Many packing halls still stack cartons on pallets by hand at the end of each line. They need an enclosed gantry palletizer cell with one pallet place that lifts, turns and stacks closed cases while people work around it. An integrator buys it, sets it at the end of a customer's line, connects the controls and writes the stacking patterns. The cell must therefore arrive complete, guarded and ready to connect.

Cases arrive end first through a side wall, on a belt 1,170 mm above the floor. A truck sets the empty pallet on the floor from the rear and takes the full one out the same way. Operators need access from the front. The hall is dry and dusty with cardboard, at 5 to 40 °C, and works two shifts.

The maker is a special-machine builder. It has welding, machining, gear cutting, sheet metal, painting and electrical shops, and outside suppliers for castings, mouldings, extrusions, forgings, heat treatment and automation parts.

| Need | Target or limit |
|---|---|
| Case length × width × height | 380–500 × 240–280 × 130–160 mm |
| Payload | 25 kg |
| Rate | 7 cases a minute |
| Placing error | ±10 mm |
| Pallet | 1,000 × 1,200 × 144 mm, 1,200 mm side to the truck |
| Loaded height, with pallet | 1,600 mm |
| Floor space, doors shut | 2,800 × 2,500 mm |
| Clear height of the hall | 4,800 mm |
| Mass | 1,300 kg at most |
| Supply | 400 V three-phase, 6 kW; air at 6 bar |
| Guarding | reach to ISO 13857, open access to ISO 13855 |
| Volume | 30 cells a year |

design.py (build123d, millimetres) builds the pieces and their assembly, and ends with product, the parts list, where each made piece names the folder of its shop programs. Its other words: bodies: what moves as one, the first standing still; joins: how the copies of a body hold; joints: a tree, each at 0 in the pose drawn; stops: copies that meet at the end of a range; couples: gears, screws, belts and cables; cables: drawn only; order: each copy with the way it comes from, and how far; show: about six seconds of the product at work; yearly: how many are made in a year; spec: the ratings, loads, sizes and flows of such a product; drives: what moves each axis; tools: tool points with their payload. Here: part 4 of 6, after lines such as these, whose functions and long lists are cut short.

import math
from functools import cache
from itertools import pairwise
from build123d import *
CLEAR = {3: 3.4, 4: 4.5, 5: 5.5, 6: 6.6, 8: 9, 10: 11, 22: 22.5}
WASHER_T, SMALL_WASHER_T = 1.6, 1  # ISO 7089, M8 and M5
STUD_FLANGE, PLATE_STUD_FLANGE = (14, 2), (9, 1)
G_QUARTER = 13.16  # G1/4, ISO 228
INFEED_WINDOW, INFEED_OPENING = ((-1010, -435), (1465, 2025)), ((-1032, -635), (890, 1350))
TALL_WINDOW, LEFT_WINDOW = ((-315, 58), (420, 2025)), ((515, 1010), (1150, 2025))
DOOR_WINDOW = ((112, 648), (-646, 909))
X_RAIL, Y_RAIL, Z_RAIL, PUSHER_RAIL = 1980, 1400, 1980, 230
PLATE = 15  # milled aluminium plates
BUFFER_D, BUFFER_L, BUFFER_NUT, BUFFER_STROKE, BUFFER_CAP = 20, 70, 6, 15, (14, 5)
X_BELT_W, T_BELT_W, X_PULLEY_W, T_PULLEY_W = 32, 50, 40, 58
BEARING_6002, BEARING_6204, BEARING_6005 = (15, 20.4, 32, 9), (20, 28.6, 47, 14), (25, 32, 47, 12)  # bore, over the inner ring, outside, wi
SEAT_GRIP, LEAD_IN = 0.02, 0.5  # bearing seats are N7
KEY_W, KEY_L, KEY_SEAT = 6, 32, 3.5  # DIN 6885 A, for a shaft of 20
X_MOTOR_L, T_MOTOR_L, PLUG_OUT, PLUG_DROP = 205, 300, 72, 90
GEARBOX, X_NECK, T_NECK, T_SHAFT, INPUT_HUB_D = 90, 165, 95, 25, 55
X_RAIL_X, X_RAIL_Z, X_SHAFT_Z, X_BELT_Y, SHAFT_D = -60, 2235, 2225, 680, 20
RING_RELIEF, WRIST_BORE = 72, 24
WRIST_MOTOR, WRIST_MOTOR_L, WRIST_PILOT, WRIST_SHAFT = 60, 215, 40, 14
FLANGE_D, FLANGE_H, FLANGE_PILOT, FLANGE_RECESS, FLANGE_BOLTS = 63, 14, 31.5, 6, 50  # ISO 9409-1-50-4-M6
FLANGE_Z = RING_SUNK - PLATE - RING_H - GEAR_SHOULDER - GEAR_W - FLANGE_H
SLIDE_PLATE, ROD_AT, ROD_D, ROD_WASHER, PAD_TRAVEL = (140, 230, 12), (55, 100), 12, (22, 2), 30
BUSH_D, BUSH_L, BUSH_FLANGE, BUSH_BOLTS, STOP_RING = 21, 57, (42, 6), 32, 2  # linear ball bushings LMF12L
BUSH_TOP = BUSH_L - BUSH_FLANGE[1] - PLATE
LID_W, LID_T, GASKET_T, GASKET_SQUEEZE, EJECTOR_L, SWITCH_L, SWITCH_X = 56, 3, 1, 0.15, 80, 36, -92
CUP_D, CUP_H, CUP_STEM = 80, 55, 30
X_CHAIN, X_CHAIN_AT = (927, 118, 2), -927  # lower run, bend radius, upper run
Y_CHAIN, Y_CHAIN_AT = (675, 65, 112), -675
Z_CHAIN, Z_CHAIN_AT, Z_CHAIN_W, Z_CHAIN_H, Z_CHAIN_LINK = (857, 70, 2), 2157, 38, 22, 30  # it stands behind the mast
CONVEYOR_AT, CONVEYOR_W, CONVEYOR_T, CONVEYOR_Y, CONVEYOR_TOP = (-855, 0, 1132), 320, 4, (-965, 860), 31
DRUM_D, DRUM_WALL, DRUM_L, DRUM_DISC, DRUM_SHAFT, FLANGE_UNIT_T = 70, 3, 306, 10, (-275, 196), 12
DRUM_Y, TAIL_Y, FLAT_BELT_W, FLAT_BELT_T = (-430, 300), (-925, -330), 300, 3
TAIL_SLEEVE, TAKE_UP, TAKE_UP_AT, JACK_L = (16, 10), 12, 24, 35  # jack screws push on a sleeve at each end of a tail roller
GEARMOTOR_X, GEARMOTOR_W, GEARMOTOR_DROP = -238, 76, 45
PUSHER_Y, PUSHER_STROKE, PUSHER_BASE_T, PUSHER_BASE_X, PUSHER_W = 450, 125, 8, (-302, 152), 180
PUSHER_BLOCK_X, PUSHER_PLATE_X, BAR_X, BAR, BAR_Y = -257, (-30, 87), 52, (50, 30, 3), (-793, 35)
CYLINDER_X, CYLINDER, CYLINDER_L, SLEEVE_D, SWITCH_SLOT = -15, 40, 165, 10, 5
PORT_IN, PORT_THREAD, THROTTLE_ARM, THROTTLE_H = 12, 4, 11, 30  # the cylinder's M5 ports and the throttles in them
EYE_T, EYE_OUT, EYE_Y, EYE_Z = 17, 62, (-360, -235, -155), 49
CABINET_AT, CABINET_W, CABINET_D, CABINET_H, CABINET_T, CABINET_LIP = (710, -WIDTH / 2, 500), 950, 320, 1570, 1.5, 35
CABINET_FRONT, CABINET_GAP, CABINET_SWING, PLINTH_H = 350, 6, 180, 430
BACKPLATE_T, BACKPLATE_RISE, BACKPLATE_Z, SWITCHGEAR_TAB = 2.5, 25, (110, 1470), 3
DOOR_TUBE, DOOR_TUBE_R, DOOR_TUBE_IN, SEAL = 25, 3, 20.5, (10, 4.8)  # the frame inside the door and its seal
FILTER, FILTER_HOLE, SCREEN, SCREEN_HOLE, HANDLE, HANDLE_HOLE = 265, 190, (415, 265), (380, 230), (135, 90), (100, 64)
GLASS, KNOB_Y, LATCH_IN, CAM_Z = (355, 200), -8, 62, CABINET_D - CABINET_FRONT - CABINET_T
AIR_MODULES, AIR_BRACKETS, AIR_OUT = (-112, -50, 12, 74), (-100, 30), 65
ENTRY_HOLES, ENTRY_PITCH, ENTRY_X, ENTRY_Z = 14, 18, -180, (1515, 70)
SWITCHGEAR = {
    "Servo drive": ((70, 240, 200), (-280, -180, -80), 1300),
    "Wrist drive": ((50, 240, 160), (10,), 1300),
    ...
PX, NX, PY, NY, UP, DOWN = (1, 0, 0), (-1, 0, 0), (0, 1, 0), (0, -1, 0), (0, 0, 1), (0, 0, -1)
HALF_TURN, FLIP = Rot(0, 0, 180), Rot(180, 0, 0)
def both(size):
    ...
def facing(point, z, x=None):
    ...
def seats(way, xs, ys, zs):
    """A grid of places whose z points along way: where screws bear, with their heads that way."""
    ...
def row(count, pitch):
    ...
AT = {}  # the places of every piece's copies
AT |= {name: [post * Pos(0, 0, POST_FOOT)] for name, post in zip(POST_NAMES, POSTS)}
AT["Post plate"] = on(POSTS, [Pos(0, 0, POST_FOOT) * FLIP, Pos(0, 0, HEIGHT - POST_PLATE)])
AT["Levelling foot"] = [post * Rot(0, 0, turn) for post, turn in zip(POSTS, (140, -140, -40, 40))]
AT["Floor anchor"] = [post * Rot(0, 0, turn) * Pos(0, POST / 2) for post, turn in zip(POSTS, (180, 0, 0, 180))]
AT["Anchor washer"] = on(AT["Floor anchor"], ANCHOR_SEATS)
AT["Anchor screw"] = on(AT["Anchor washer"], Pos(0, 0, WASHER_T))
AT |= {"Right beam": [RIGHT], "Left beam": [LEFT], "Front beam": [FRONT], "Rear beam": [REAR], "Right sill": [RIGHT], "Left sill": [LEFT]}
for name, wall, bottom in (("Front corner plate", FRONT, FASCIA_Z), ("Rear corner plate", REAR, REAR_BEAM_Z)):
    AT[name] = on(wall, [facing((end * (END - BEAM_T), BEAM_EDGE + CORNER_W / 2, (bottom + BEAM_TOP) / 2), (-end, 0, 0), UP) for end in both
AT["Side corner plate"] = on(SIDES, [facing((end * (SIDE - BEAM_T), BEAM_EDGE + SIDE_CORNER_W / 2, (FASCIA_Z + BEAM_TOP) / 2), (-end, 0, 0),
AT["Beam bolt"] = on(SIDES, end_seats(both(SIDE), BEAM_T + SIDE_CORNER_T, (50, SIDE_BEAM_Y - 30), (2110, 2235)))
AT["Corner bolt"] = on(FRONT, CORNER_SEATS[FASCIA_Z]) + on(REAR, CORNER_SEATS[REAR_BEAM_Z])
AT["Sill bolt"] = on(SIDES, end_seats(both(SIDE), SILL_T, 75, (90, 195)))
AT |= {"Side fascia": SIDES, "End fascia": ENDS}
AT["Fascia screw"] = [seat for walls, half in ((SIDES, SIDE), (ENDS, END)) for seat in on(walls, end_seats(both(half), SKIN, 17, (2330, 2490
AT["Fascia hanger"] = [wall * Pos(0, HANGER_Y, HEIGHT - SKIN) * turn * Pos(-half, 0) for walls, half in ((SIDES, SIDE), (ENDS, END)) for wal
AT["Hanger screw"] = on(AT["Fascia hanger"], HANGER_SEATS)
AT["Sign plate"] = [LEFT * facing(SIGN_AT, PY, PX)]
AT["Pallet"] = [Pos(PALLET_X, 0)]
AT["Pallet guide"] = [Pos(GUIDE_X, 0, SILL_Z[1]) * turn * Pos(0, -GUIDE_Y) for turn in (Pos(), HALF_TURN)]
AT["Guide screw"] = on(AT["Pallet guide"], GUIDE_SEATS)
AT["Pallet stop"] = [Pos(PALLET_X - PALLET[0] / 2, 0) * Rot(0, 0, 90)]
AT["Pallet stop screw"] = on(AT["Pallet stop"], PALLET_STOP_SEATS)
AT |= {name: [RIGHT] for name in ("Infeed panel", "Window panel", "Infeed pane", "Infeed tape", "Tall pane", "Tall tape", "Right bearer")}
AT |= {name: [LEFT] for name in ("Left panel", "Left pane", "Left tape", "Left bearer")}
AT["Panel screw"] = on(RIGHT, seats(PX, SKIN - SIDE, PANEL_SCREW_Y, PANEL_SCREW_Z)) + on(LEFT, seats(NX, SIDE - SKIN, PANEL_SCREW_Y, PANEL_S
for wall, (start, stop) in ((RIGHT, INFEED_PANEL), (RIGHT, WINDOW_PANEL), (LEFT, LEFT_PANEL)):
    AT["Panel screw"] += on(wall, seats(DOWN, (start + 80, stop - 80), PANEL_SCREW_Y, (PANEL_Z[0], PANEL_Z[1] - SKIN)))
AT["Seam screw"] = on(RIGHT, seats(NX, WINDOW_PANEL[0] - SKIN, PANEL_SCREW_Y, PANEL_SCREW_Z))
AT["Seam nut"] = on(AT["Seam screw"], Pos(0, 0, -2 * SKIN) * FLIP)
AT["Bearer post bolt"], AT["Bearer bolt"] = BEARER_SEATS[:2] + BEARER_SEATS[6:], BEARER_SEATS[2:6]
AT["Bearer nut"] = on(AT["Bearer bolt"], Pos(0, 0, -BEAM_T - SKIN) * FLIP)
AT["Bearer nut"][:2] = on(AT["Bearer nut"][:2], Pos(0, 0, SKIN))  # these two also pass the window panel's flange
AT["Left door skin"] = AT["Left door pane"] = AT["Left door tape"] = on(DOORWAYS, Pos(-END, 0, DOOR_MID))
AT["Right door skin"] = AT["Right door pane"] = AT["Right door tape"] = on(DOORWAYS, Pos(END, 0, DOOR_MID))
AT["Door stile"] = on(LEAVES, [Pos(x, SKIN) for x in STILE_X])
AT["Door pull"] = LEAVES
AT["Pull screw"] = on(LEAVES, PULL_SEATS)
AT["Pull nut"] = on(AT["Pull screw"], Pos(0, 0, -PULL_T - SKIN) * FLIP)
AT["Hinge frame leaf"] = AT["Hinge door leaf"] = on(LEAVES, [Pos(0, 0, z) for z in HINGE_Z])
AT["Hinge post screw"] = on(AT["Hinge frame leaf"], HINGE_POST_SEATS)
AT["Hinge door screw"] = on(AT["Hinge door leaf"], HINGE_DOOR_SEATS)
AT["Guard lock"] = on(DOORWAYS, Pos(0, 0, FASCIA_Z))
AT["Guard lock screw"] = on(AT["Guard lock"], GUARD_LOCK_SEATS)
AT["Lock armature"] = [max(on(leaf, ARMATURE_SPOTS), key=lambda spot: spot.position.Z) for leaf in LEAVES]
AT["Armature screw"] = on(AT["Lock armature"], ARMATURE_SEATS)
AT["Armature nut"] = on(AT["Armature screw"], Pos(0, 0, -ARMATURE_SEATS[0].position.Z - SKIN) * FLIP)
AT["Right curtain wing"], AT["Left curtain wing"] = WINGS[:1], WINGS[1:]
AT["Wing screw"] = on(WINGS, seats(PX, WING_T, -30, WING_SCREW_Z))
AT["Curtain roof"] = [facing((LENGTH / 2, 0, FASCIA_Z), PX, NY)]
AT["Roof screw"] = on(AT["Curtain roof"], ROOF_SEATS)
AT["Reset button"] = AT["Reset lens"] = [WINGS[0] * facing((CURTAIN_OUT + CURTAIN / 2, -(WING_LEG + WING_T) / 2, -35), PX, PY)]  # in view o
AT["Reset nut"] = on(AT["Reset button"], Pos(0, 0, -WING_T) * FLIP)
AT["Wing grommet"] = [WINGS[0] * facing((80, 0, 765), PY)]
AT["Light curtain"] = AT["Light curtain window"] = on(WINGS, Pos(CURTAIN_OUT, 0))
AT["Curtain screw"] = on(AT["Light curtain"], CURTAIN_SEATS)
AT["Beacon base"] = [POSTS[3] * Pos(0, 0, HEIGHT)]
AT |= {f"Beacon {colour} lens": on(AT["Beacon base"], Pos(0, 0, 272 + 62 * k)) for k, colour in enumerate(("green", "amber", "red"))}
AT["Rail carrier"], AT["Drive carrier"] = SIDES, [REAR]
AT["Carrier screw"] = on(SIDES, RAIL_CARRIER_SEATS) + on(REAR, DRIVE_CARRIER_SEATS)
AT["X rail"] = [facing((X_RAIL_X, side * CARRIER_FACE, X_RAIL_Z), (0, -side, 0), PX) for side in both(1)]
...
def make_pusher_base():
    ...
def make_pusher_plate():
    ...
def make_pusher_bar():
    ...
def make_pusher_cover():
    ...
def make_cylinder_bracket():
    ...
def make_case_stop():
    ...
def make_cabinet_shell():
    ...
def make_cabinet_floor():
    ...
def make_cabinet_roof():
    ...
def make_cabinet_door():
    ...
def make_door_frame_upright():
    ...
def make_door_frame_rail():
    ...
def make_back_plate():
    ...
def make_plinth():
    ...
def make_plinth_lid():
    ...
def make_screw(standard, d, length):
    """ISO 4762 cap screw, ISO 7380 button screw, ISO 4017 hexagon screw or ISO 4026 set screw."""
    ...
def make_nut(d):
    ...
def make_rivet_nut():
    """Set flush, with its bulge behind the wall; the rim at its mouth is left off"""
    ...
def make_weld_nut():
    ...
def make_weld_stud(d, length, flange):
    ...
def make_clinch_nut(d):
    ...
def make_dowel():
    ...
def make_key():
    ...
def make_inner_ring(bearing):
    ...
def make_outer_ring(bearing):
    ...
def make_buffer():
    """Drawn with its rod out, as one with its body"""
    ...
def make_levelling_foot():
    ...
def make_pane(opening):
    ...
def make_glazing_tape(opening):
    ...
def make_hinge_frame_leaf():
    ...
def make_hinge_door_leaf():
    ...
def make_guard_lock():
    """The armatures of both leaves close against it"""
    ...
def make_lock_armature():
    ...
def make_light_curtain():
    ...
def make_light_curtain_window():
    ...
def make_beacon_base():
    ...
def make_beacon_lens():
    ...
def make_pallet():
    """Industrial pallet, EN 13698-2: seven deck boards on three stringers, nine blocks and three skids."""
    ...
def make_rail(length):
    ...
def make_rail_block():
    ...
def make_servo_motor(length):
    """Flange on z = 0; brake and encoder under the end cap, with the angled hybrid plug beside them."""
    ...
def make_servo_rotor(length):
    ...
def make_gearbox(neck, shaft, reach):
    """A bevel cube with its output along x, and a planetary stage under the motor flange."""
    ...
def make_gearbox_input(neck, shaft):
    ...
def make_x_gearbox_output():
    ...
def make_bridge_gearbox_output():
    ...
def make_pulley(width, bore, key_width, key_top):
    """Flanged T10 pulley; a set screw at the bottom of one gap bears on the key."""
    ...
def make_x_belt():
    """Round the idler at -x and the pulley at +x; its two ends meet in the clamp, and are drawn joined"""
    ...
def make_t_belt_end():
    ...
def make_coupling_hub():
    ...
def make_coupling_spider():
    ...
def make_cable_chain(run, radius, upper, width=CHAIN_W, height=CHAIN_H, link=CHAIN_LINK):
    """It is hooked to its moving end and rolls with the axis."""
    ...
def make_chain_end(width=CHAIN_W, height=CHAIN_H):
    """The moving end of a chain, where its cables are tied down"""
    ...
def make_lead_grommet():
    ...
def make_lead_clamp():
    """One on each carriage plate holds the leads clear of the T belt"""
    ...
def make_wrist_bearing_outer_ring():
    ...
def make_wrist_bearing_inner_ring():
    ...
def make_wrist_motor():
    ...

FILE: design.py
def make_wrist_motor_shaft():
    with BuildPart() as shaft:
        disc(WRIST_SHAFT - 0.02, FLANGE_Z + FLANGE_H, 15)
        disc(40, 15, 40)
        block((0, WRIST_SHAFT / 2 + 2), both(2.49), (FLANGE_Z + FLANGE_H + 1, FLANGE_Z + FLANGE_H + 22))
    return shaft.part


def make_tube(outside, bore, z0, z1):
    with BuildPart() as tube:
        turned((bore, z0), (outside, z0), (outside, z1), (bore, z1))
    return tube.part


def make_guide_bush():
    """Its flange lies under the vacuum plate. The balls are left off"""
    bore, body, (flange, thick) = ROD_D + 0.04, BUSH_D - 0.02, BUSH_FLANGE
    with BuildPart() as bush:
        turned((bore, -PLATE - thick), (flange, -PLATE - thick), (flange, -PLATE), (body, -PLATE), (body, BUSH_TOP - 0.5), (body - 1, BUSH_TOP), (bore, BUSH_TOP))
        counterbores(BUSH_SEATS, 4, thick)
    return bush.part


def make_cup_fitting():
    """The ball of its flow valve, which shuts off a cup that doesn't seal, is left off"""
    with BuildPart() as fitting:
        disc(G_QUARTER, 0, 9.5)
        hexagon(17, -6 - CUP_STEM, 0)
        disc(12, -15 - CUP_STEM, 0)
        disc(6, -15 - CUP_STEM, 9.5, mode=CUT)
    return fitting.part


def make_suction_cup():
    with BuildPart() as cup:
        turned((12, -6), (24, -6), (28, -15), (72, -27), (46, -39), (CUP_D, -CUP_H), (CUP_D - 4, -CUP_H), (40, -39), (64, -27), (22, -17), (12, -15))
    return cup.part

def make_crash_sensor():
    """It looks down on the vacuum plate, and is set to trip after 5 of the slide's 30 mm"""
    with BuildPart() as sensor:
        slab(both(16), (-12, 7), (0, 10), 2)
        holes(CRASH_SENSOR_SEATS, CLEAR[4], 10)
    return sensor.part


def make_lid_unit(length, height):
    """The ejector or the vacuum switch: flanged onto the lid over its port."""
    with BuildPart() as unit:
        slab(both(10), both(26), (0, 6), 4)
        slab(both(length / 2), both(12), (0, height), 3)
        disc(18, height, height + 12)
        disc(8, 0, height - 8, mode=CUT)
        holes(VALVE_SEATS, CLEAR[5], 6)
    return unit.part


def make_drum_bearing_housing():
    with BuildPart() as housing:
        with BuildSketch() as oval:
            Polygon((-78, 0), (0, -33), (78, 0), (0, 33), align=None)
            fillet(oval.vertices().filter_by_position(Axis.Y, -1, 1), 13)
            Circle(30)
        extrude(amount=FLANGE_UNIT_T)
        disc(58, FLANGE_UNIT_T, 25.5)
        disc(28.3, 0, 25.5, mode=CUT)
        disc(36.2, 10.9, 19.1, mode=CUT)
        holes(FLANGE_UNIT_SEATS, 12, FLANGE_UNIT_T)
    return housing.part


def make_drum_bearing_inner_ring():
    with BuildPart() as ring:
        disc(28.2, 2.3, 33.3)
        disc(36, 11, 19)
        disc(SHAFT_D + 0.02, 0, 34, mode=CUT)
        holes(facing((15, 0, 29.5), PX), 4, 8)
    return ring.part


def make_tail_roller():
    with BuildPart() as roller:
        disc(DRUM_D, *both(DRUM_L / 2))
        disc(DRUM_D - 4, *both(DRUM_L / 2 - 20), mode=CUT)
        disc(17.1, *both(DRUM_L / 2), mode=CUT)
    return roller.part


def make_tail_spindle():
    half = CONVEYOR_W / 2 - CONVEYOR_T
    with BuildPart() as spindle:
        disc(17, *both(half))
        disc(22, DRUM_L / 2 + 0.2, half, [Pos(), FLIP])
        holes(SPINDLE_ENDS, 8, 16)
    return spindle.part


def make_flat_belt(centres, rib_pitch=0):
    with BuildPart() as belt:
        with BuildSketch():
            SlotCenterToCenter(centres, DRUM_D + 2 * FLAT_BELT_T)
            if rib_pitch:
                with GridLocations(rib_pitch, DRUM_D + 2 * FLAT_BELT_T, centres // rib_pitch + 1, 2):
                    Rectangle(7, 5)
            SlotCenterToCenter(centres, DRUM_D, mode=CUT)
        extrude(amount=FLAT_BELT_W / 2, both=True)
    return belt.part


def make_conveyor_gearbox():
    with BuildPart() as case:
        slab(both(48), (-84, 45), both(GEARMOTOR_W / 2), 14, Plane.YZ)
        disc(96, 48, 62, facing((0, 0, -GEARMOTOR_DROP), PY))
        disc(32.1, *both(GEARMOTOR_W), facing((0, 0, 0), PX), CUT)
        disc(60.2, *both(10.1), facing((0, 0, 0), PX), CUT)
        holes(seats(PX, GEARMOTOR_W / 2, both(30), -70), CLEAR[8], GEARMOTOR_W)
    return case.part


def make_conveyor_motor():
    axis = facing((0, 0, -GEARMOTOR_DROP), PY, PX)
    with BuildPart() as motor:
        with BuildSketch(Plane(axis).offset(62)):
            Circle(47)
            with PolarLocations(48, 20):
                Rectangle(10, 4)
        extrude(amount=135)
        disc(108, 197, 255, axis)
        block(both(36), (85, 165), (-GEARMOTOR_DROP - 92, -GEARMOTOR_DROP - 35))
    return motor.part


def make_gearmotor_hollow_shaft():
    with BuildPart() as shaft:
        disc(32, *both(GEARMOTOR_W / 2))
        disc(60, *both(10))
        disc(SHAFT_D + 0.02, *both(GEARMOTOR_W / 2), mode=CUT)
        block((0, SHAFT_D / 2 + 2.8), both(KEY_W / 2 + 0.01), both(GEARMOTOR_W / 2), CUT)
    return shaft.part


def make_photo_eye():
    with BuildPart() as eye:
        slab(both(11), (-43, 10), (0, EYE_T), 2)
        disc(10, 0, 1, mode=CUT)
        holes(PHOTO_EYE_SEATS, CLEAR[3], EYE_T)
    return eye.part


def make_pusher_cylinder():
    with BuildPart() as barrel:
        slab(both(CYLINDER / 2), both(CYLINDER / 2), (0, CYLINDER_L), 4, Plane.YZ)
        disc(10.1, 0, 15, facing((0, 0, 0), PX), CUT)
        disc(25, 15, 25 + PUSHER_STROKE, facing((0, 0, 0), PX), CUT)
        block((0, CYLINDER_L), both(SWITCH_SLOT / 2), (CYLINDER / 2 - SWITCH_SLOT, CYLINDER / 2), CUT)
        holes(CYLINDER_SEATS, 5, 16)
        holes(CYLINDER_PORTS, 5, PORT_THREAD + 1)
        holes(CYLINDER_PORTS, 3, CYLINDER / 2)
        disc(16, PORT_IN - 2, CYLINDER_L - PORT_IN + 2, facing((0, 0, 0), PX), CUT)  # each port opens behind the piston
    return barrel.part


def make_cylinder_throttle():
    """It meters the air that leaves the cylinder, and is locked at 0.3 m/s. Its needle and check valve are left off"""
    socket = Pos(THROTTLE_ARM, 0)
    with BuildPart() as throttle:
        turned((0, -PORT_THREAD), (4, -PORT_THREAD), (5, LEAD_IN - PORT_THREAD), (5, 0), (9, 0), (9, 14), (4, 14), (4, 24), (7, 24), (7, 28), (0, 28))
        hexagon(8, 14, 18)
        hexagon(6, 18, 20)  # lock nut
        block((0, THROTTLE_ARM), both(3.5), (4, 12))
        disc(11, 3, THROTTLE_H, socket)
        disc(6, THROTTLE_H - 14, THROTTLE_H, socket, CUT)
        disc(2.5, 6, THROTTLE_H, socket, CUT)
        disc(2.5, -PORT_THREAD, 10, mode=CUT)
        disc(2, 0, THROTTLE_ARM, facing((0, 0, 8), PX), CUT)
    return throttle.part


def make_cylinder_switch():
    with BuildPart() as switch:
        slab(both(14), both(SWITCH_SLOT / 2), (-SWITCH_SLOT, 5), 1)
    return switch.part


def make_pusher_rod():
    tip = PUSHER_BLOCK_X + PUSHER_PLATE_X[1] - CYLINDER_X
    with BuildPart() as rod:
        for d, start, stop in ((8, tip - 12, tip), (10, tip, 15), (24.9, 15, 25)):
            disc(d, start, stop, facing((0, 0, 0), PX))
    return rod.part


def make_door_seal():
    """Drawn free: the cabinet's lip squeezes it from 4.8 to 3.5"""
    back = CABINET_FRONT - CABINET_T - DOOR_TUBE
    with BuildPart() as seal:
        for inset, mode in ((DOOR_TUBE_IN - SEAL[0] / 2, Mode.ADD), (DOOR_TUBE_IN + SEAL[0] / 2, CUT)):
            slab(both(CABINET_W / 2 - inset), (inset, CABINET_H - inset), (back - SEAL[1], back), 8, Plane.XZ, mode)
    return seal.part


def make_cabinet_hinge_pin():
    with BuildPart() as half:
        for span in ((-35, -15), (15, 35)):
            disc(12, *span)
            block((0, 7), (0, 20), span)
        disc(6, *both(15))
    return half.part


def make_cabinet_hinge_eye():
    with BuildPart() as half:
        disc(12, *both(14.9))
        block((0, 7), (-20, 0), both(14.9))
        disc(6.1, *both(15), mode=CUT)
    return half.part


def make_latch_housing():
    with BuildPart() as housing:
        turned((12.1, -24), (22, -24), (22, 0), (28, 0), (25, 4), (16.1, 4), (16.1, -3), (12.1, -3))
    return housing.part


def make_latch_spindle():
    with BuildPart() as spindle:
        turned((0, CAM_Z), (12, CAM_Z), (12, -3), (16, -3), (16, 0), (0, 0))
        block(both(4), both(4), (CAM_Z - 3, 4))
        disc(5, CAM_Z - 3, CAM_Z + 9, mode=CUT)
    return spindle.part


def make_latch_cam():
    with BuildPart() as cam:
        slab((-10, 42), both(9), (CAM_Z - 3, CAM_Z), 4)
        disc(18, CAM_Z, -24.1)
        disc(12.1, CAM_Z, -24, mode=CUT)
        block(both(4.02), both(4.02), (CAM_Z - 3, CAM_Z), CUT)
    return cam.part


def make_filter(depth):
    """A louvred grille with its mat; the deep one holds the fan."""
    with BuildPart() as grille:
        slab(both(FILTER / 2), both(FILTER / 2), (0, 18), 8)
        chamfer(grille.edges().group_by(Axis.Z)[-1], 4)
        slab(both(FILTER_HOLE / 2 - 1), both(FILTER_HOLE / 2 - 1), (-depth, 0), 6)
        disc(FILTER_HOLE - 16, -depth, 14, mode=CUT)
        with Locations((0, 0, 13)), GridLocations(108, 11, 2, 20):
            Box(102, 5, 5, align=STANDING, mode=CUT)
        holes(FILTER_SEATS, 5, 10)
    return grille.part


def make_isolator():
    with BuildPart() as box:
        slab(both(100), both(122), (0, 6), 6)
        slab(both(85), both(120), (6, 103), 8)
        fillet(box.edges().group_by(Axis.Z)[-1], 4)
        disc(32, -14, 0)  # its gland, into the cabinet
        disc(10.1, 80, 103, Pos(0, KNOB_Y), CUT)
        disc(20.1, 80, 90.1, Pos(0, KNOB_Y), CUT)
        holes(ISOLATOR_SEATS, 5, 10)
    return box.part


def make_isolator_plate():
    with BuildPart() as plate:
        slab(both(47), (KNOB_Y - 47, KNOB_Y + 47), (103, 107), 4)
        disc(10.1, 103, 107, Pos(0, KNOB_Y), CUT)
    return plate.part


def make_isolator_knob():
    with BuildPart() as knob:
        for d, z0, z1 in ((20, 80.1, 90), (10, 90, 107.2), (78, 107.2, 122)):
            disc(d, z0, z1, Pos(0, KNOB_Y))
        slab(both(8), (KNOB_Y - 36, KNOB_Y + 36), (122, 138), 6)
    return knob.part


def make_touch_panel():
    with BuildPart() as panel:
        slab(both(SCREEN[0] / 2), both(SCREEN[1] / 2), (0, 12), 6)
        slab(both(SCREEN_HOLE[0] / 2 - 1), both(SCREEN_HOLE[1] / 2 - 1), (-50, 0), 5)
        block(both(GLASS[0] / 2 + 1.5), both(GLASS[1] / 2 + 1.5), (10, 12), CUT)
        holes(SCREEN_SEATS, 5, 10)
    return panel.part


def make_touch_panel_glass():
    with BuildPart() as glass:
        block(both(GLASS[0] / 2), both(GLASS[1] / 2), (10, 12))
    return glass.part


def make_push_button():
    with BuildPart() as button:
        slab(both(16), (-16, 36), (0, 2), 3)  # legend holder
        turned((0, -45), (21, -45), (21, -14), (22, -14), (22, 0), (29, 0), (29, 10), (23, 10), (23, 5), (0, 5))
    return button.part


def make_button_lens():
    with BuildPart() as lens:
        turned((0, 5), (23, 5), (23, 12), (20, 13), (0, 13))
    return lens.part


def make_emergency_stop_body():
    with BuildPart() as body:
        turned((0, -48), (21, -48), (21, -14), (22, -14), (22, 0), (56, 0), (56, 4), (40, 26), (16.1, 26), (16.1, 20), (20.1, 20), (20.1, 10), (0, 10))
    return body.part


def make_emergency_stop_head():
    with BuildPart() as head:
        turned((0, 15), (20, 15), (20, 20), (16, 20), (16, 34), (40, 38), (40, 50), (30, 55), (0, 56))
    return head.part


def make_plinth_handle():
    with BuildPart() as handle:
        slab(both(HANDLE[0] / 2), both(HANDLE[1] / 2), (0, 8), 10)
        slab(both(HANDLE_HOLE[0] / 2 - 0.5), both(HANDLE_HOLE[1] / 2 - 0.5), (-24, 0), 6)
        slab(both(HANDLE_HOLE[0] / 2 - 4), both(HANDLE_HOLE[1] / 2 - 6), (-21, 8), 6, mode=CUT)
        holes(HANDLE_SEATS, 5, 9)
    return handle.part


def make_air_unit():
    """Shut-off valve, filter regulator, branch, and soft-start and dump valve in a row, on two wall brackets."""
    upright = [facing((x, 0, AIR_OUT), PY) for x in AIR_MODULES]
    with BuildPart() as unit:
        for x in AIR_MODULES:
            slab((x - 29, x + 29), (-50, 36), (AIR_OUT - 32, AIR_OUT + 32), 6)
        block((AIR_MODULES[0], AIR_MODULES[-1]), both(26), (AIR_OUT - 24, AIR_OUT + 24))
        for x in AIR_BRACKETS:
            block((x - 18, x + 18), both(55), (0, 12))
            block((x - 18, x + 18), both(24), (0, AIR_OUT))
        disc(46, -165, -36, upright[1])  # filter bowl and drain
        disc(14, -185, -165, upright[1])
        disc(40, AIR_OUT, AIR_OUT + 44, Pos(AIR_MODULES[1], 0))  # gauge
        slab((AIR_MODULES[3] - 29, AIR_MODULES[3] + 29), (-160, 60), (AIR_OUT - 32, AIR_OUT + 32), 6)
        disc(44, -290, -160, upright[3])  # silencer
        for y in range(-270, -170, 22):
            disc(52, y, y + 12, upright[3])
        holes(facing((AIR_MODULES[0], -50, AIR_OUT), NY), 20.96, 14)  # inlet, G1/2
        holes(AIR_UNIT_SEATS, 5, 10)
        holes(AIR_PORTS, 16, 10)
    return unit.part


def make_air_unit_knob():
    with BuildPart() as knob:
        turned((0, -9), (16, -9), (16, 0), (52, 0), (52, 36), (62, 40), (60, 98), (50, 104), (0, 104))
    return knob.part


def make_air_unit_top(height):
    with BuildPart() as box:
        slab(both(24), both(26), (0, height), 5)
        disc(16, -9, 0)
    return box.part


def make_cable_grommet_plate():
    with BuildPart() as plate:
        slab(both(ENTRY_HOLES * ENTRY_PITCH / 2 + 24), both(22), (0, 9), 5)
        holes(seats(UP, row(ENTRY_HOLES, ENTRY_PITCH), 0, 9), 15, 9)
        holes(ENTRY_SEATS, 5, 9.5)
    return plate.part


def make_mains_gland():
    with BuildPart() as gland:
        turned((14, -11), (22, -11), (22, 0), (26, 5), (26, 22), (20, 28), (14, 28))
        hexagon(27, 0, 5)
        disc(14, 0, 5, mode=CUT)
    return gland.part


def make_valve_terminal():
    with BuildPart() as valves:
        slab(both(55), both(40), (0, 28), 3)
        with Locations((0, 0, 28)), GridLocations(22, 1, 2, 1):
            Box(18, 76, 30, align=STANDING)
        holes(VALVE_BLOCK_SEATS, 5, 10)
    return valves.part


def make_earth_lug():
    with BuildPart() as lug:
        disc(11, 0, 1)
        block(both(2.5), (0, 16), (0, 1))
        disc(6, 9, 16, facing((0, 0, 3.5), PY))
        disc(6.5, 0, 1, mode=CUT)
    return lug.part


def make_switchgear(name):
    """A case with two fixing tabs, vent slots and a row of terminals at top and bottom"""
    width, height, depth = SWITCHGEAR[name][0]
    with BuildPart() as device:
        slab(both(width / 2), both(height / 2), (0, depth - 14), 2)
        slab(both(width / 2), both(height / 2 - 18), (depth - 14, depth), 2)
        slab(both(14), both(height / 2 + 18), (0, SWITCHGEAR_TAB), 3)
        holes(seats(UP, row(width // 14, 12), both(height / 2 - 9), depth - 14), 7, 5)
        with Locations((0, 0, depth)), GridLocations(1, 10, 1, max(height // 30, 1)):
            Box(width - 16, 3, 4, mode=CUT)
        holes(seats(UP, 0, both(height / 2 + 10), SWITCHGEAR_TAB), CLEAR[5], SWITCHGEAR_TAB)
    return device.part


# Screws on the moving links and the conveyor are set with medium thread lock
CAP, BUTTON, HEX, SET = "ISO4762", "ISO7380", "ISO4017", "ISO4026"
SCREWS = {name: size for size, names in {
    (CAP, 3, 20): ["Photo-eye screw"],
    (CAP, 4, 12): ["Bush screw"],
    (CAP, 4, 16): ["Crash sensor screw"],
    (CAP, 4, 20): ["Wrist bearing screw"],
    (CAP, 4, 25): ["Gear screw"],
    (CAP, 5, 8): ["Leaf screw"],
    (CAP, 5, 10): ["Armature screw"],
    (CAP, 5, 12): ["Cylinder screw"],
    (CAP, 5, 16): ["X rail screw", "Y rail screw", "Z rail screw", "Pusher rail screw", "Channel screw"],
    (CAP, 5, 20): ["X lid screw", "Grip screw", "Y block screw", "Z block screw", "Pusher block screw", "Ejector screw"],
    (CAP, 5, 25): ["Wrist motor screw", "Lead clamp screw", "X block screw"],
    (CAP, 6, 10): ["Pusher bracket screw"],
    (CAP, 6, 12): ["X bracket screw", "Carriage bracket screw", "Seam screw", "Earth screw", "Rod end screw"],
    (CAP, 6, 16): ["Hinge post screw", "Flange screw", "Pusher base screw"],
    (CAP, 6, 20): ["X clamp screw", "Input hub screw", "Foot plate screw", "Strip screw"],
    (CAP, 6, 25): ["Mast cheek screw", "Guide rod screw"],
    (CAP, 6, 45): ["Pusher bar screw"],
    (CAP, 6, 70): ["Mast stop screw", "Guard lock screw"],
    (CAP, 6, 80): ["Tension screw"],
    (CAP, 8, 12): ["Plinth bolt"],
    (CAP, 8, 16): ["Bearer bolt", "Gearbox screw", "Cabinet bolt", "Conveyor bolt"],
    (CAP, 8, 20): ["Tension cheek screw", "Carrier screw"],
    (CAP, 8, 25): ["Bearing block screw", "Girder screw", "Gearbox plate screw", "Motor screw", "Anchor screw", "Sill bolt", "Bearer post bolt", "Cabinet post bolt",
                   "Carriage screw", "Head axle screw", "Coupling screw"],
    (CAP, 8, 30): ["Outboard block screw"],
    (CAP, 8, 35): ["X gearbox plate screw", "Beam bolt"],
    (CAP, 8, 40): ["Corner bolt"],
    (CAP, 8, 80): ["X stop screw"],
    (CAP, 8, 130): ["Gearmotor screw"],
    (BUTTON, 5, 8): ["Pull screw", "X tray screw", "Y tray screw", "Handle screw", "Air unit screw", "Wall screw", "Filter screw", "Touch panel screw", "Switchgear screw", "Flag screw"],
    (BUTTON, 5, 10): ["Head cap screw", "Latch screw", "Z chain screw"],
    (BUTTON, 5, 12): ["X chain screw", "Y chain screw", "Chain end screw", "Z chain end screw", "Sensor bracket screw", "Side guide screw", "Gusset screw"],
    (BUTTON, 5, 16): ["Take-up screw"],
    (BUTTON, 6, 10): ["Fascia screw", "Hanger screw", "Guide screw", "Pallet stop screw", "Panel screw", "Hinge door screw", "Wing screw", "Roof screw"],
    (BUTTON, 6, 12): ["Bed screw", "Curtain screw"],
    (BUTTON, 8, 25): ["Tail screw"],
    (BUTTON, 10, 30): ["Drum bearing bolt"],
    (HEX, 8, 110): ["Draw screw"],
    (SET, 4, 5): ["Pinion set screw", "Drum set screw"],
    (SET, 6, 10): ["X set screw", "Bridge set screw"],
    (SET, 6, JACK_L): ["Jack screw"],
}.items() for name in names}
NUTS = {"Chain end nut": 5, "Z chain end nut": 5, "Seam nut": 6, "Earth nut": 6, "Jack nut": 6, "Bearer nut": 8, "Draw nut": 8, "Draw lock nut": 8, "Cabinet nut": 8,
        "Back plate nut": 8, "Plinth nut": 8, "Gearmotor nut": 8, "Drum bearing nut": 10}

# ---------------------------------------------------------------- assembly

def placed(piece, name):
    return [place * piece for place in AT[name]]


if __name__ == "__main__":
    assembly = Compound(children=[
        *placed(make_front_right_post(), "Front right post"),  # Front right post
        *placed(make_front_left_post(), "Front left post"),  # Front left post
        *placed(make_rear_right_post(), "Rear right post"),  # Rear right post
        *placed(make_rear_left_post(), "Rear left post"),  # Rear left post
        *placed(make_post_plate(), "Post plate"),  # Post plate
        *placed(make_floor_anchor(), "Floor anchor"),  # Floor anchor
        *placed(make_right_beam(), "Right beam"),  # Right beam
        *placed(make_left_beam(), "Left beam"),  # Left beam
        *placed(make_front_beam(), "Front beam"),  # Front beam
        *placed(make_rear_beam(), "Rear beam"),  # Rear beam
        *placed(make_front_corner_plate(), "Front corner plate"),  # Front corner plate
        *placed(make_rear_corner_plate(), "Rear corner plate"),  # Rear corner plate
        *placed(make_side_corner_plate(), "Side corner plate"),  # Side corner plate
        *placed(make_right_sill(), "Right sill"),  # Right sill
        *placed(make_left_sill(), "Left sill"),  # Left sill
        *placed(make_side_fascia(), "Side fascia"),  # Side fascia
        *placed(make_end_fascia(), "End fascia"),  # End fascia
        *placed(make_fascia_hanger(), "Fascia hanger"),  # Fascia hanger
        *placed(make_sign_plate(), "Sign plate"),  # Sign plate
        *placed(make_pallet_guide(), "Pallet guide"),  # Pallet guide
        *placed(make_pallet_stop(), "Pallet stop"),  # Pallet stop
        *placed(make_infeed_panel(), "Infeed panel"),  # Infeed panel
        *placed(make_window_panel(), "Window panel"),  # Window panel
        *placed(make_left_panel(), "Left panel"),  # Left panel
        *placed(make_right_bearer(), "Right bearer"),  # Right bearer
        *placed(make_left_bearer(), "Left bearer"),  # Left bearer
        *placed(make_left_door_skin(), "Left door skin"),  # Left door skin
        *placed(make_right_door_skin(), "Right door skin"),  # Right door skin
        *placed(make_door_stile(), "Door stile"),  # Door stile
        *placed(make_door_pull(), "Door pull"),  # Door pull
        *placed(make_right_curtain_wing(), "Right curtain wing"),  # Right curtain wing
        *placed(make_left_curtain_wing(), "Left curtain wing"),  # Left curtain wing
        *placed(make_curtain_roof(), "Curtain roof"),  # Curtain roof
        *placed(make_rail_carrier(), "Rail carrier"),  # Rail carrier
        *placed(make_drive_carrier(), "Drive carrier"),  # Drive carrier
        *placed(make_x_stop(), "X stop"),  # X stop
        *placed(make_gearbox_plate(), "Gearbox plate"),  # Gearbox plate
        *placed(make_half_shaft(), "Half shaft"),  # Half shaft
        *placed(make_bearing_block(), "Bearing block"),  # Bearing block
        *placed(make_tension_cheek(), "Tension cheek"),  # Tension cheek
        *placed(make_x_idler(), "X idler"),  # X idler
        *placed(make_corner_idler(), "Corner idler"),  # Corner idler
        *placed(make_head_idler(), "Head idler"),  # Head idler
        *placed(make_x_idler_axle(), "X idler axle"),  # X idler axle
        *placed(make_corner_axle(), "Corner axle"),  # Corner axle
        *placed(make_head_axle(), "Head axle"),  # Head axle
        *placed(make_short_spacer(), "Short spacer"),  # Short spacer
        *placed(make_long_spacer(), "Long spacer"),  # Long spacer
        *placed(make_pulley_spacer(), "Pulley spacer"),  # Pulley spacer
        *placed(make_x_belt_clamp(), "X belt clamp"),  # X belt clamp
        *placed(make_x_clamp_lid(), "X clamp lid"),  # X clamp lid
        *placed(make_x_tray(), "X tray"),  # X tray
        *placed(make_y_tray(), "Y tray"),  # Y tray
        *placed(make_front_girder(), "Front girder"),  # Front girder
        *placed(make_rear_girder(), "Rear girder"),  # Rear girder
        *placed(make_left_end_plate(), "Left end plate"),  # Left end plate
        *placed(make_right_end_plate(), "Right end plate"),  # Right end plate
        *placed(make_rail_packer(), "Rail packer"),  # Rail packer
        *placed(make_bridge_leaf(), "Bridge leaf"),  # Bridge leaf
        *placed(make_leaf_strip(), "Leaf strip"),  # Leaf strip
        *placed(make_bridge_gusset(), "Bridge gusset"),  # Bridge gusset
        *placed(make_large_face_plate(), "Large face plate"),  # Large face plate
        *placed(make_small_face_plate(), "Small face plate"),  # Small face plate
        *placed(make_girder_flag(), "Girder flag"),  # Girder flag
        *placed(make_x_chain_bracket(), "X chain bracket"),  # X chain bracket
        *placed(make_front_carriage_plate(), "Front carriage plate"),  # Front carriage plate
        *placed(make_rear_carriage_plate(), "Rear carriage plate"),  # Rear carriage plate
        *placed(make_y_chain_bracket(), "Y chain bracket"),  # Y chain bracket
        *placed(make_z_cable_bracket(), "Z cable bracket"),  # Z cable bracket
        *placed(make_carriage_tie(), "Carriage tie"),  # Carriage tie
        *placed(make_mast(), "Mast"),  # Mast
        *placed(make_head_cheek(), "Head cheek"),  # Head cheek
        *placed(make_rear_head_cheek(), "Rear head cheek"),  # Rear head cheek
        *placed(make_head_cap(), "Head cap"),  # Head cap
        *placed(make_mast_stop(), "Mast stop"),  # Mast stop
        *placed(make_foot_cheek(), "Foot cheek"),  # Foot cheek
        *placed(make_belt_anchor(), "Belt anchor"),  # Belt anchor
        *placed(make_belt_grip(), "Belt grip"),  # Belt grip
        *placed(make_foot_plate(), "Foot plate"),  # Foot plate
        *placed(make_wrist_gear(), "Wrist gear"),  # Wrist gear
        *placed(make_wrist_pinion(), "Wrist pinion"),  # Wrist pinion
        *placed(make_centring_ring(), "Centring ring"),  # Centring ring
        *placed(make_slide_plate(), "Slide plate"),  # Slide plate
        *placed(make_guide_rod(), "Guide rod"),  # Guide rod
        *placed(make_vacuum_plate(), "Vacuum plate"),  # Vacuum plate
        *placed(make_channel_lid(), "Channel lid"),  # Channel lid
        *placed(make_channel_gasket(), "Channel gasket"),  # Channel gasket
        *placed(make_front_conveyor_cheek(), "Front conveyor cheek"),  # Front conveyor cheek
        *placed(make_rear_conveyor_cheek(), "Rear conveyor cheek"),  # Rear conveyor cheek
        *placed(make_infeed_bed(), "Infeed bed"),  # Infeed bed
        *placed(make_pick_bed(), "Pick bed"),  # Pick bed
        *placed(make_pusher_bed(), "Pusher bed"),  # Pusher bed
        *placed(make_sensor_bracket(), "Sensor bracket"),  # Sensor bracket
        *placed(make_side_guide(), "Side guide"),  # Side guide
        *placed(make_take_up_block(), "Take-up block"),  # Take-up block
        *placed(make_drum_tube(), "Drum tube"),  # Drum tube
        *placed(make_drum_disc(), "Drum disc"),  # Drum disc
        *placed(make_drum_shaft(), "Drum shaft"),  # Drum shaft
        *placed(make_gearmotor_standoff(), "Gearmotor standoff"),  # Gearmotor standoff
        *placed(make_pusher_base(), "Pusher base"),  # Pusher base
        *placed(make_pusher_plate(), "Pusher plate"),  # Pusher plate
        *placed(make_pusher_bar(), "Pusher bar"),  # Pusher bar
        *placed(make_pusher_cover(), "Pusher cover"),  # Pusher cover
        *placed(make_cylinder_bracket(), "Cylinder bracket"),  # Cylinder bracket
        *placed(make_case_stop(), "Case stop"),  # Case stop
        *placed(make_cabinet_shell(), "Cabinet shell"),  # Cabinet shell
        *placed(make_cabinet_floor(), "Cabinet floor"),  # Cabinet floor
        *placed(make_cabinet_roof(), "Cabinet roof"),  # Cabinet roof
        *placed(make_cabinet_door(), "Cabinet door"),  # Cabinet door
        *placed(make_door_frame_upright(), "Door frame upright"),  # Door frame upright
        *placed(make_door_frame_rail(), "Door frame rail"),  # Door frame rail
        *placed(make_back_plate(), "Back plate"),  # Back plate
        *placed(make_plinth(), "Plinth"),  # Plinth
        *placed(make_plinth_lid(), "Plinth lid"),  # Plinth lid
        *placed(make_levelling_foot(), "Levelling foot"),  # Levelling foot
        *placed(make_pallet(), "Pallet"),  # Pallet
        *placed(make_glazing_tape(INFEED_WINDOW), "Infeed tape"),  # Infeed tape
        *placed(make_glazing_tape(TALL_WINDOW), "Tall tape"),  # Tall tape
        *placed(make_glazing_tape(LEFT_WINDOW), "Left tape"),  # Left tape
        *placed(make_glazing_tape(DOOR_WINDOW), "Left door tape"),  # Left door tape
        *placed(mirrored(make_glazing_tape(DOOR_WINDOW), Plane.YZ), "Right door tape"),  # Right door tape
        *placed(make_pane(INFEED_WINDOW), "Infeed pane"),  # Infeed pane
        *placed(make_pane(TALL_WINDOW), "Tall pane"),  # Tall pane
        *placed(make_pane(LEFT_WINDOW), "Left pane"),  # Left pane
        *placed(make_pane(DOOR_WINDOW), "Left door pane"),  # Left door pane
        *placed(mirrored(make_pane(DOOR_WINDOW), Plane.YZ), "Right door pane"),  # Right door pane
        *placed(make_hinge_frame_leaf(), "Hinge frame leaf"),  # Hinge frame leaf
        *placed(make_hinge_door_leaf(), "Hinge door leaf"),  # Hinge door leaf
        *placed(make_guard_lock(), "Guard lock"),  # Guard lock
        *placed(make_lock_armature(), "Lock armature"),  # Lock armature
        *placed(make_light_curtain(), "Light curtain"),  # Light curtain
        *placed(make_light_curtain_window(), "Light curtain window"),  # Light curtain window
        *placed(make_beacon_base(), "Beacon base"),  # Beacon base
        *placed(make_beacon_lens(), "Beacon green lens"),  # Beacon green lens
        *placed(make_beacon_lens(), "Beacon amber lens"),  # Beacon amber lens
        *placed(make_beacon_lens(), "Beacon red lens"),  # Beacon red lens
        *placed(make_rail(X_RAIL), "X rail"),  # X rail
        *placed(make_rail_block(), "X block"),  # X block
        *placed(make_rail(Y_RAIL), "Y rail"),  # Y rail
        *placed(make_rail_block(), "Y block"),  # Y block
        *placed(make_rail(Z_RAIL), "Z rail"),  # Z rail
        *placed(make_rail_block(), "Z block"),  # Z block
        *placed(make_rail(PUSHER_RAIL), "Pusher rail"),  # Pusher rail
        *placed(make_rail_block(), "Pusher block"),  # Pusher block
        *placed(make_buffer(), "X buffer"),  # X buffer
        *placed(make_buffer(), "Y buffer"),  # Y buffer
        *placed(make_buffer(), "Z buffer"),  # Z buffer
        *placed(make_nut(BUFFER_D), "X buffer nut"),  # X buffer nut
        *placed(make_nut(BUFFER_D), "Y buffer nut"),  # Y buffer nut
        *placed(make_nut(BUFFER_D), "Z buffer nut"),  # Z buffer nut
        *placed(make_servo_motor(X_MOTOR_L), "X motor"),  # X motor
        *placed(make_servo_rotor(X_MOTOR_L), "X motor rotor"),  # X motor rotor
        *placed(make_servo_motor(T_MOTOR_L), "Bridge motor"),  # Bridge motor
        *placed(make_servo_rotor(T_MOTOR_L), "Bridge motor rotor"),  # Bridge motor rotor
        *placed(make_gearbox(X_NECK, SHAFT_D, GEARBOX), "X gearbox"),  # X gearbox
        *placed(make_gearbox_input(X_NECK, SHAFT_D), "X gearbox input"),  # X gearbox input
        *placed(make_x_gearbox_output(), "X gearbox output"),  # X gearbox output
        *placed(make_gearbox(T_NECK, T_SHAFT, 40), "Bridge gearbox"),  # Bridge gearbox
        *placed(make_gearbox_input(T_NECK, T_SHAFT), "Bridge gearbox input"),  # Bridge gearbox input
        *placed(make_bridge_gearbox_output(), "Bridge gearbox output"),  # Bridge gearbox output
        *placed(make_coupling_hub(), "Coupling hub"),  # Coupling hub
        *placed(make_coupling_spider(), "Coupling spider"),  # Coupling spider
        *placed(make_pulley(X_PULLEY_W, SHAFT_D, KEY_W, SHAFT_D / 2 - KEY_SEAT + KEY_W), "X pulley"),  # X pulley
        *placed(make_pulley(T_PULLEY_W, T_SHAFT, 8, T_SHAFT / 2 + 3), "Bridge pulley"),  # Bridge pulley
        *placed(make_key(), "X key"),  # X key
        *placed(make_key(), "Drum key"),  # Drum key
        *placed(make_inner_ring(BEARING_6204), "Shaft bearing inner ring"),  # Shaft bearing inner ring
        *placed(make_outer_ring(BEARING_6204), "Shaft bearing outer ring"),  # Shaft bearing outer ring
        *placed(make_inner_ring(BEARING_6005), "Outboard bearing inner ring"),  # Outboard bearing inner ring
        *placed(make_outer_ring(BEARING_6005), "Outboard bearing outer ring"),  # Outboard bearing outer ring
        *placed(make_inner_ring(BEARING_6002), "Idler bearing inner ring"),  # Idler bearing inner ring
        *placed(make_outer_ring(BEARING_6002), "Idler bearing outer ring"),  # Idler bearing outer ring
        *placed(make_x_belt(), "X belt"),  # X belt
        *placed(make_t_belt_end(), "T belt end"),  # T belt end
        *placed(make_cable_chain(*X_CHAIN), "X cable chain"),  # X cable chain
        *placed(make_cable_chain(*Y_CHAIN), "Y cable chain"),  # Y cable chain
        *placed(make_cable_chain(*Z_CHAIN, Z_CHAIN_W, Z_CHAIN_H, Z_CHAIN_LINK), "Z cable chain"),  # Z cable chain
        *placed(make_chain_end(), "Chain end"),  # Chain end
        *placed(make_chain_end(Z_CHAIN_W, Z_CHAIN_H), "Z chain end"),  # Z chain end
        *placed(make_lead_grommet(), "Lead grommet"),  # Lead grommet
        *placed(make_lead_grommet(), "Plinth grommet"),  # Plinth grommet
        *placed(make_lead_grommet(), "Wing grommet"),  # Wing grommet
        *placed(make_lead_clamp(), "Lead clamp"),  # Lead clamp
        *placed(make_wrist_bearing_outer_ring(), "Wrist bearing outer ring"),  # Wrist bearing outer ring
        *placed(make_wrist_bearing_inner_ring(), "Wrist bearing inner ring"),  # Wrist bearing inner ring
        *placed(make_tube(WRIST_BORE - 0.1, WRIST_BORE - 3, -SLIDE_PLATE[2], 38), "Cable liner"),  # Cable liner
        *placed(make_tube(SLEEVE_D, 6.4, BAR[2] - BAR[1], 0), "Bar sleeve"),  # Bar sleeve
        *placed(make_wrist_motor(), "Wrist motor"),  # Wrist motor
        *placed(make_wrist_motor_shaft(), "Wrist motor shaft"),  # Wrist motor shaft
        *placed(make_dowel(), "Flange dowel"),  # Flange dowel
        *placed(make_guide_bush(), "Guide bush"),  # Guide bush
        *placed(make_tube(BUSH_D, ROD_D + 0.2, 0, STOP_RING), "Stop ring"),  # Stop ring
        *placed(make_tube(ROD_WASHER[0], CLEAR[6], 0, ROD_WASHER[1]), "Rod washer"),  # Rod washer
        *placed(make_cup_fitting(), "Cup fitting"),  # Cup fitting
        *placed(make_suction_cup(), "Suction cup"),  # Suction cup
        *placed(make_crash_sensor(), "Crash sensor"),  # Crash sensor
        *placed(make_lid_unit(EJECTOR_L, 40), "Ejector"),  # Ejector
        *placed(make_lid_unit(SWITCH_L, 26), "Vacuum switch"),  # Vacuum switch
        *placed(make_drum_bearing_housing(), "Drum bearing housing"),  # Drum bearing housing
        *placed(make_drum_bearing_inner_ring(), "Drum bearing inner ring"),  # Drum bearing inner ring
        *placed(make_tail_roller(), "Tail roller"),  # Tail roller
        *placed(make_tail_spindle(), "Tail spindle"),  # Tail spindle
        *placed(make_flat_belt(DRUM_Y[0] - TAIL_Y[0], 22), "Infeed belt"),  # Infeed belt
        *placed(make_flat_belt(DRUM_Y[1] - TAIL_Y[1]), "Pick belt"),  # Pick belt
        *placed(make_conveyor_gearbox(), "Conveyor gearbox"),  # Conveyor gearbox
        *placed(make_conveyor_motor(), "Conveyor motor"),  # Conveyor motor
        *placed(make_gearmotor_hollow_shaft(), "Gearmotor hollow shaft"),  # Gearmotor hollow shaft
        *placed(make_photo_eye(), "Photo-eye"),  # Photo-eye
        *placed(make_pusher_cylinder(), "Pusher cylinder"),  # Pusher cylinder
        *placed(make_pusher_rod(), "Pusher rod"),  # Pusher rod
        *placed(make_cylinder_switch(), "Cylinder switch"),  # Cylinder switch
        *placed(make_cylinder_throttle(), "Cylinder throttle"),  # Cylinder throttle
        *placed(make_door_seal(), "Door seal"),  # Door seal
        *placed(make_cabinet_hinge_pin(), "Cabinet hinge pin"),  # Cabinet hinge pin
        *placed(make_cabinet_hinge_eye(), "Cabinet hinge eye"),  # Cabinet hinge eye
        *placed(make_latch_housing(), "Latch housing"),  # Latch housing
        *placed(make_latch_spindle(), "Latch spindle"),  # Latch spindle
        *placed(make_latch_cam(), "Latch cam"),  # Latch cam
        *placed(make_filter(80), "Filter fan"),  # Filter fan
        *placed(make_filter(20), "Outlet filter"),  # Outlet filter
        *placed(make_isolator(), "Isolator"),  # Isolator
        *placed(make_isolator_plate(), "Isolator plate"),  # Isolator plate
        *placed(make_isolator_knob(), "Isolator knob"),  # Isolator knob
        *placed(make_touch_panel(), "Touch panel"),  # Touch panel
        *placed(make_touch_panel_glass(), "Touch panel glass"),  # Touch panel glass
        *placed(make_push_button(), "Push button"),  # Push button
        *placed(make_push_button(), "Reset button"),  # Reset button
        *placed(make_button_lens(), "Start lens"),  # Start lens
        *placed(make_button_lens(), "Stop lens"),  # Stop lens
        *placed(make_button_lens(), "Reset lens"),  # Reset lens
        *placed(make_emergency_stop_body(), "Emergency stop body"),  # Emergency stop body
        *placed(make_emergency_stop_head(), "Emergency stop head"),  # Emergency stop head
        *placed(make_plinth_handle(), "Plinth handle"),  # Plinth handle
        *placed(make_air_unit(), "Air unit"),  # Air unit
        *placed(make_air_unit_knob(), "Air unit knob"),  # Air unit knob
        *placed(make_air_unit_top(65), "Air unit solenoid"),  # Air unit solenoid
        *placed(make_air_unit_top(65), "Air unit switch"),  # Air unit switch
        *placed(make_cable_grommet_plate(), "Cable grommet plate"),  # Cable grommet plate
        *placed(make_mains_gland(), "Mains gland"),  # Mains gland
        *placed(make_valve_terminal(), "Valve terminal"),  # Valve terminal
        *placed(make_switchgear("Servo drive"), "Servo drive"),  # Servo drive
        *placed(make_switchgear("Wrist drive"), "Wrist drive"),  # Wrist drive
        *placed(make_switchgear("Mains filter"), "Mains filter"),  # Mains filter
        *placed(make_switchgear("Braking resistor"), "Braking resistor"),  # Braking resistor
        *placed(make_switchgear("PLC"), "PLC"),  # PLC
        *placed(make_switchgear("Safety controller"), "Safety controller"),  # Safety controller
        *placed(make_switchgear("Network switch"), "Network switch"),  # Network switch
        *placed(make_switchgear("Power supply"), "Power supply"),  # Power supply
        *placed(make_switchgear("Circuit protector"), "Circuit protector"),  # Circuit protector
        *placed(make_switchgear("Circuit breakers"), "Circuit breakers"),  # Circuit breakers
        *placed(make_switchgear("Contactor"), "Contactor"),  # Contactor
        *placed(make_switchgear("Inverter"), "Inverter"),  # Inverter
        *placed(make_switchgear("Terminal row"), "Terminal row"),  # Terminal row
        *placed(make_clinch_nut(5), "Pull nut"),  # Pull nut
        *placed(make_clinch_nut(5), "Armature nut"),  # Armature nut
        *placed(make_weld_stud(6, 12, STUD_FLANGE), "Earth stud"),  # Earth stud
        *placed(make_weld_stud(8, 16, PLATE_STUD_FLANGE), "Back plate stud"),  # Back plate stud
        *placed(make_tube(11, 6.4, 0, 1), "Earth lock washer"),  # Earth lock washer
        *placed(make_earth_lug(), "Earth lug"),  # Earth lug
        *placed(make_clinch_nut(6), "Large clinch nut"),  # Large clinch nut
        *placed(make_clinch_nut(5), "Small clinch nut"),  # Small clinch nut
        *placed(make_weld_nut(), "Weld nut"),  # Weld nut
        *placed(make_rivet_nut(), "Rivet nut"),  # Rivet nut
        *placed(make_tube(16, 8.4, 0, WASHER_T), "Anchor washer"),  # Anchor washer
        *placed(make_tube(16, 8.4, 0, WASHER_T), "Cabinet washer"),  # Cabinet washer
        *placed(make_tube(16, 8.4, 0, WASHER_T), "Back plate washer"),  # Back plate washer
        *placed(make_tube(10, 5.3, 0, SMALL_WASHER_T), "X block washer"),  # X block washer
        *placed(make_tube(TAIL_SLEEVE[0], 8.4, 0, TAIL_SLEEVE[1]), "Tail sleeve"),  # Tail sleeve
        *placed(make_nut(22), "Panel nut"),  # Panel nut
        *placed(make_nut(22), "Gland nut"),  # Gland nut
        *placed(make_nut(22), "Reset nut"),  # Reset nut
        *placed(make_screw(*SCREWS["Photo-eye screw"]), "Photo-eye screw"),  # Photo-eye screw
        *placed(make_screw(*SCREWS["Crash sensor screw"]), "Crash sensor screw"),  # Crash sensor screw
        *placed(make_screw(*SCREWS["Wrist bearing screw"]), "Wrist bearing screw"),  # Wrist bearing screw
        *placed(make_screw(*SCREWS["Gear screw"]), "Gear screw"),  # Gear screw
        *placed(make_screw(*SCREWS["Cylinder screw"]), "Cylinder screw"),  # Cylinder screw
        *placed(make_screw(*SCREWS["X rail screw"]), "X rail screw"),  # X rail screw
        *placed(make_screw(*SCREWS["Y rail screw"]), "Y rail screw"),  # Y rail screw
        *placed(make_screw(*SCREWS["Z rail screw"]), "Z rail screw"),  # Z rail screw
        *placed(make_screw(*SCREWS["Pusher rail screw"]), "Pusher rail screw"),  # Pusher rail screw
        *placed(make_screw(*SCREWS["X lid screw"]), "X lid screw"),  # X lid screw
        *placed(make_screw(*SCREWS["Channel screw"]), "Channel screw"),  # Channel screw
        *placed(make_screw(*SCREWS["X block screw"]), "X block screw"),  # X block screw
        *placed(make_screw(*SCREWS["Leaf screw"]), "Leaf screw"),  # Leaf screw
        *placed(make_screw(*SCREWS["Strip screw"]), "Strip screw"),  # Strip screw
        *placed(make_screw(*SCREWS["Gusset screw"]), "Gusset screw"),  # Gusset screw
        *placed(make_screw(*SCREWS["Flag screw"]), "Flag screw"),  # Flag screw
        *placed(make_screw(*SCREWS["Outboard block screw"]), "Outboard block screw"),  # Outboard block screw
        *placed(make_screw(*SCREWS["Y block screw"]), "Y block screw"),  # Y block screw
        *placed(make_screw(*SCREWS["Z block screw"]), "Z block screw"),  # Z block screw
        *placed(make_screw(*SCREWS["Pusher block screw"]), "Pusher block screw"),  # Pusher block screw
        *placed(make_screw(*SCREWS["Ejector screw"]), "Ejector screw"),  # Ejector screw
        *placed(make_screw(*SCREWS["Wrist motor screw"]), "Wrist motor screw"),  # Wrist motor screw
        *placed(make_screw(*SCREWS["Lead clamp screw"]), "Lead clamp screw"),  # Lead clamp screw
        *placed(make_screw(*SCREWS["Grip screw"]), "Grip screw"),  # Grip screw
        *placed(make_screw(*SCREWS["Pusher bracket screw"]), "Pusher bracket screw"),  # Pusher bracket screw
        *placed(make_screw(*SCREWS["X bracket screw"]), "X bracket screw"),  # X bracket screw
        *placed(make_screw(*SCREWS["Carriage bracket screw"]), "Carriage bracket screw"),  # Carriage bracket screw
        *placed(make_screw(*SCREWS["Seam screw"]), "Seam screw"),  # Seam screw
        *placed(make_screw(*SCREWS["Earth screw"]), "Earth screw"),  # Earth screw
        *placed(make_screw(*SCREWS["Hinge post screw"]), "Hinge post screw"),  # Hinge post screw
        *placed(make_screw(*SCREWS["Flange screw"]), "Flange screw"),  # Flange screw
        *placed(make_screw(*SCREWS["Pusher base screw"]), "Pusher base screw"),  # Pusher base screw
        *placed(make_screw(*SCREWS["X clamp screw"]), "X clamp screw"),  # X clamp screw
        *placed(make_screw(*SCREWS["Coupling screw"]), "Coupling screw"),  # Coupling screw
        *placed(make_screw(*SCREWS["Input hub screw"]), "Input hub screw"),  # Input hub screw
        *placed(make_screw(*SCREWS["Foot plate screw"]), "Foot plate screw"),  # Foot plate screw
        *placed(make_screw(*SCREWS["Guide rod screw"]), "Guide rod screw"),  # Guide rod screw
        *placed(make_screw(*SCREWS["Rod end screw"]), "Rod end screw"),  # Rod end screw
        *placed(make_screw(*SCREWS["Bush screw"]), "Bush screw"),  # Bush screw
        *placed(make_screw(*SCREWS["Mast cheek screw"]), "Mast cheek screw"),  # Mast cheek screw
        *placed(make_screw(*SCREWS["Guard lock screw"]), "Guard lock screw"),  # Guard lock screw
        *placed(make_screw(*SCREWS["Armature screw"]), "Armature screw"),  # Armature screw
        *placed(make_screw(*SCREWS["Pusher bar screw"]), "Pusher bar screw"),  # Pusher bar screw
        *placed(make_screw(*SCREWS["X stop screw"]), "X stop screw"),  # X stop screw
        *placed(make_screw(*SCREWS["Mast stop screw"]), "Mast stop screw"),  # Mast stop screw
        *placed(make_screw(*SCREWS["Tension screw"]), "Tension screw"),  # Tension screw
        *placed(make_screw(*SCREWS["Plinth bolt"]), "Plinth bolt"),  # Plinth bolt
        *placed(make_screw(*SCREWS["Bearer bolt"]), "Bearer bolt"),  # Bearer bolt
        *placed(make_screw(*SCREWS["Gearbox screw"]), "Gearbox screw"),  # Gearbox screw
        *placed(make_screw(*SCREWS["Tail screw"]), "Tail screw"),  # Tail screw
        *placed(make_screw(*SCREWS["Take-up screw"]), "Take-up screw"),  # Take-up screw
        *placed(make_screw(*SCREWS["Jack screw"]), "Jack screw"),  # Jack screw
        *placed(make_screw(*SCREWS["Side guide screw"]), "Side guide screw"),  # Side guide screw
        *placed(make_screw(*SCREWS["Cabinet bolt"]), "Cabinet bolt"),  # Cabinet bolt
        *placed(make_screw(*SCREWS["Conveyor bolt"]), "Conveyor bolt"),  # Conveyor bolt
        *placed(make_screw(*SCREWS["Tension cheek screw"]), "Tension cheek screw"),  # Tension cheek screw
        *placed(make_screw(*SCREWS["Carrier screw"]), "Carrier screw"),  # Carrier screw
        *placed(make_screw(*SCREWS["Bearing block screw"]), "Bearing block screw"),  # Bearing block screw
        *placed(make_screw(*SCREWS["Girder screw"]), "Girder screw"),  # Girder screw
        *placed(make_screw(*SCREWS["Gearbox plate screw"]), "Gearbox plate screw"),  # Gearbox plate screw
        *placed(make_screw(*SCREWS["Motor screw"]), "Motor screw"),  # Motor screw
        *placed(make_screw(*SCREWS["Anchor screw"]), "Anchor screw"),  # Anchor screw
        *placed(make_screw(*SCREWS["Beam bolt"]), "Beam bolt"),  # Beam bolt
        *placed(make_screw(*SCREWS["Corner bolt"]), "Corner bolt"),  # Corner bolt
        *placed(make_screw(*SCREWS["Sill bolt"]), "Sill bolt"),  # Sill bolt
        *placed(make_screw(*SCREWS["Bearer post bolt"]), "Bearer post bolt"),  # Bearer post bolt
        *placed(make_screw(*SCREWS["Cabinet post bolt"]), "Cabinet post bolt"),  # Cabinet post bolt
        *placed(make_screw(*SCREWS["Carriage screw"]), "Carriage screw"),  # Carriage screw
        *placed(make_screw(*SCREWS["Head axle screw"]), "Head axle screw"),  # Head axle screw
        *placed(make_screw(*SCREWS["X gearbox plate screw"]), "X gearbox plate screw"),  # X gearbox plate screw
        *placed(make_screw(*SCREWS["Draw screw"]), "Draw screw"),  # Draw screw
        *placed(make_screw(*SCREWS["Gearmotor screw"]), "Gearmotor screw"),  # Gearmotor screw
        *placed(make_screw(*SCREWS["Pull screw"]), "Pull screw"),  # Pull screw
        *placed(make_screw(*SCREWS["X tray screw"]), "X tray screw"),  # X tray screw
        *placed(make_screw(*SCREWS["Y tray screw"]), "Y tray screw"),  # Y tray screw
        *placed(make_screw(*SCREWS["Handle screw"]), "Handle screw"),  # Handle screw
        *placed(make_screw(*SCREWS["Air unit screw"]), "Air unit screw"),  # Air unit screw
        *placed(make_screw(*SCREWS["Wall screw"]), "Wall screw"),  # Wall screw
        *placed(make_screw(*SCREWS["Filter screw"]), "Filter screw"),  # Filter screw
        *placed(make_screw(*SCREWS["Touch panel screw"]), "Touch panel screw"),  # Touch panel screw
        *placed(make_screw(*SCREWS["Switchgear screw"]), "Switchgear screw"),  # Switchgear screw
        *placed(make_screw(*SCREWS["Head cap screw"]), "Head cap screw"),  # Head cap screw
        *placed(make_screw(*SCREWS["Latch screw"]), "Latch screw"),  # Latch screw
        *placed(make_screw(*SCREWS["X chain screw"]), "X chain screw"),  # X chain screw
        *placed(make_screw(*SCREWS["Y chain screw"]), "Y chain screw"),  # Y chain screw
        *placed(make_screw(*SCREWS["Chain end screw"]), "Chain end screw"),  # Chain end screw
        *placed(make_screw(*SCREWS["Z chain screw"]), "Z chain screw"),  # Z chain screw
        *placed(make_screw(*SCREWS["Z chain end screw"]), "Z chain end screw"),  # Z chain end screw
        *placed(make_screw(*SCREWS["Sensor bracket screw"]), "Sensor bracket screw"),  # Sensor bracket screw
        *placed(make_screw(*SCREWS["Fascia screw"]), "Fascia screw"),  # Fascia screw
        *placed(make_screw(*SCREWS["Hanger screw"]), "Hanger screw"),  # Hanger screw
        *placed(make_screw(*SCREWS["Guide screw"]), "Guide screw"),  # Guide screw
        *placed(make_screw(*SCREWS["Pallet stop screw"]), "Pallet stop screw"),  # Pallet stop screw
        *placed(make_screw(*SCREWS["Panel screw"]), "Panel screw"),  # Panel screw
        *placed(make_screw(*SCREWS["Hinge door screw"]), "Hinge door screw"),  # Hinge door screw
        *placed(make_screw(*SCREWS["Curtain screw"]), "Curtain screw"),  # Curtain screw
        *placed(make_screw(*SCREWS["Wing screw"]), "Wing screw"),  # Wing screw
        *placed(make_screw(*SCREWS["Roof screw"]), "Roof screw"),  # Roof screw
        *placed(make_screw(*SCREWS["Bed screw"]), "Bed screw"),  # Bed screw
        *placed(make_screw(*SCREWS["Drum bearing bolt"]), "Drum bearing bolt"),  # Drum bearing bolt
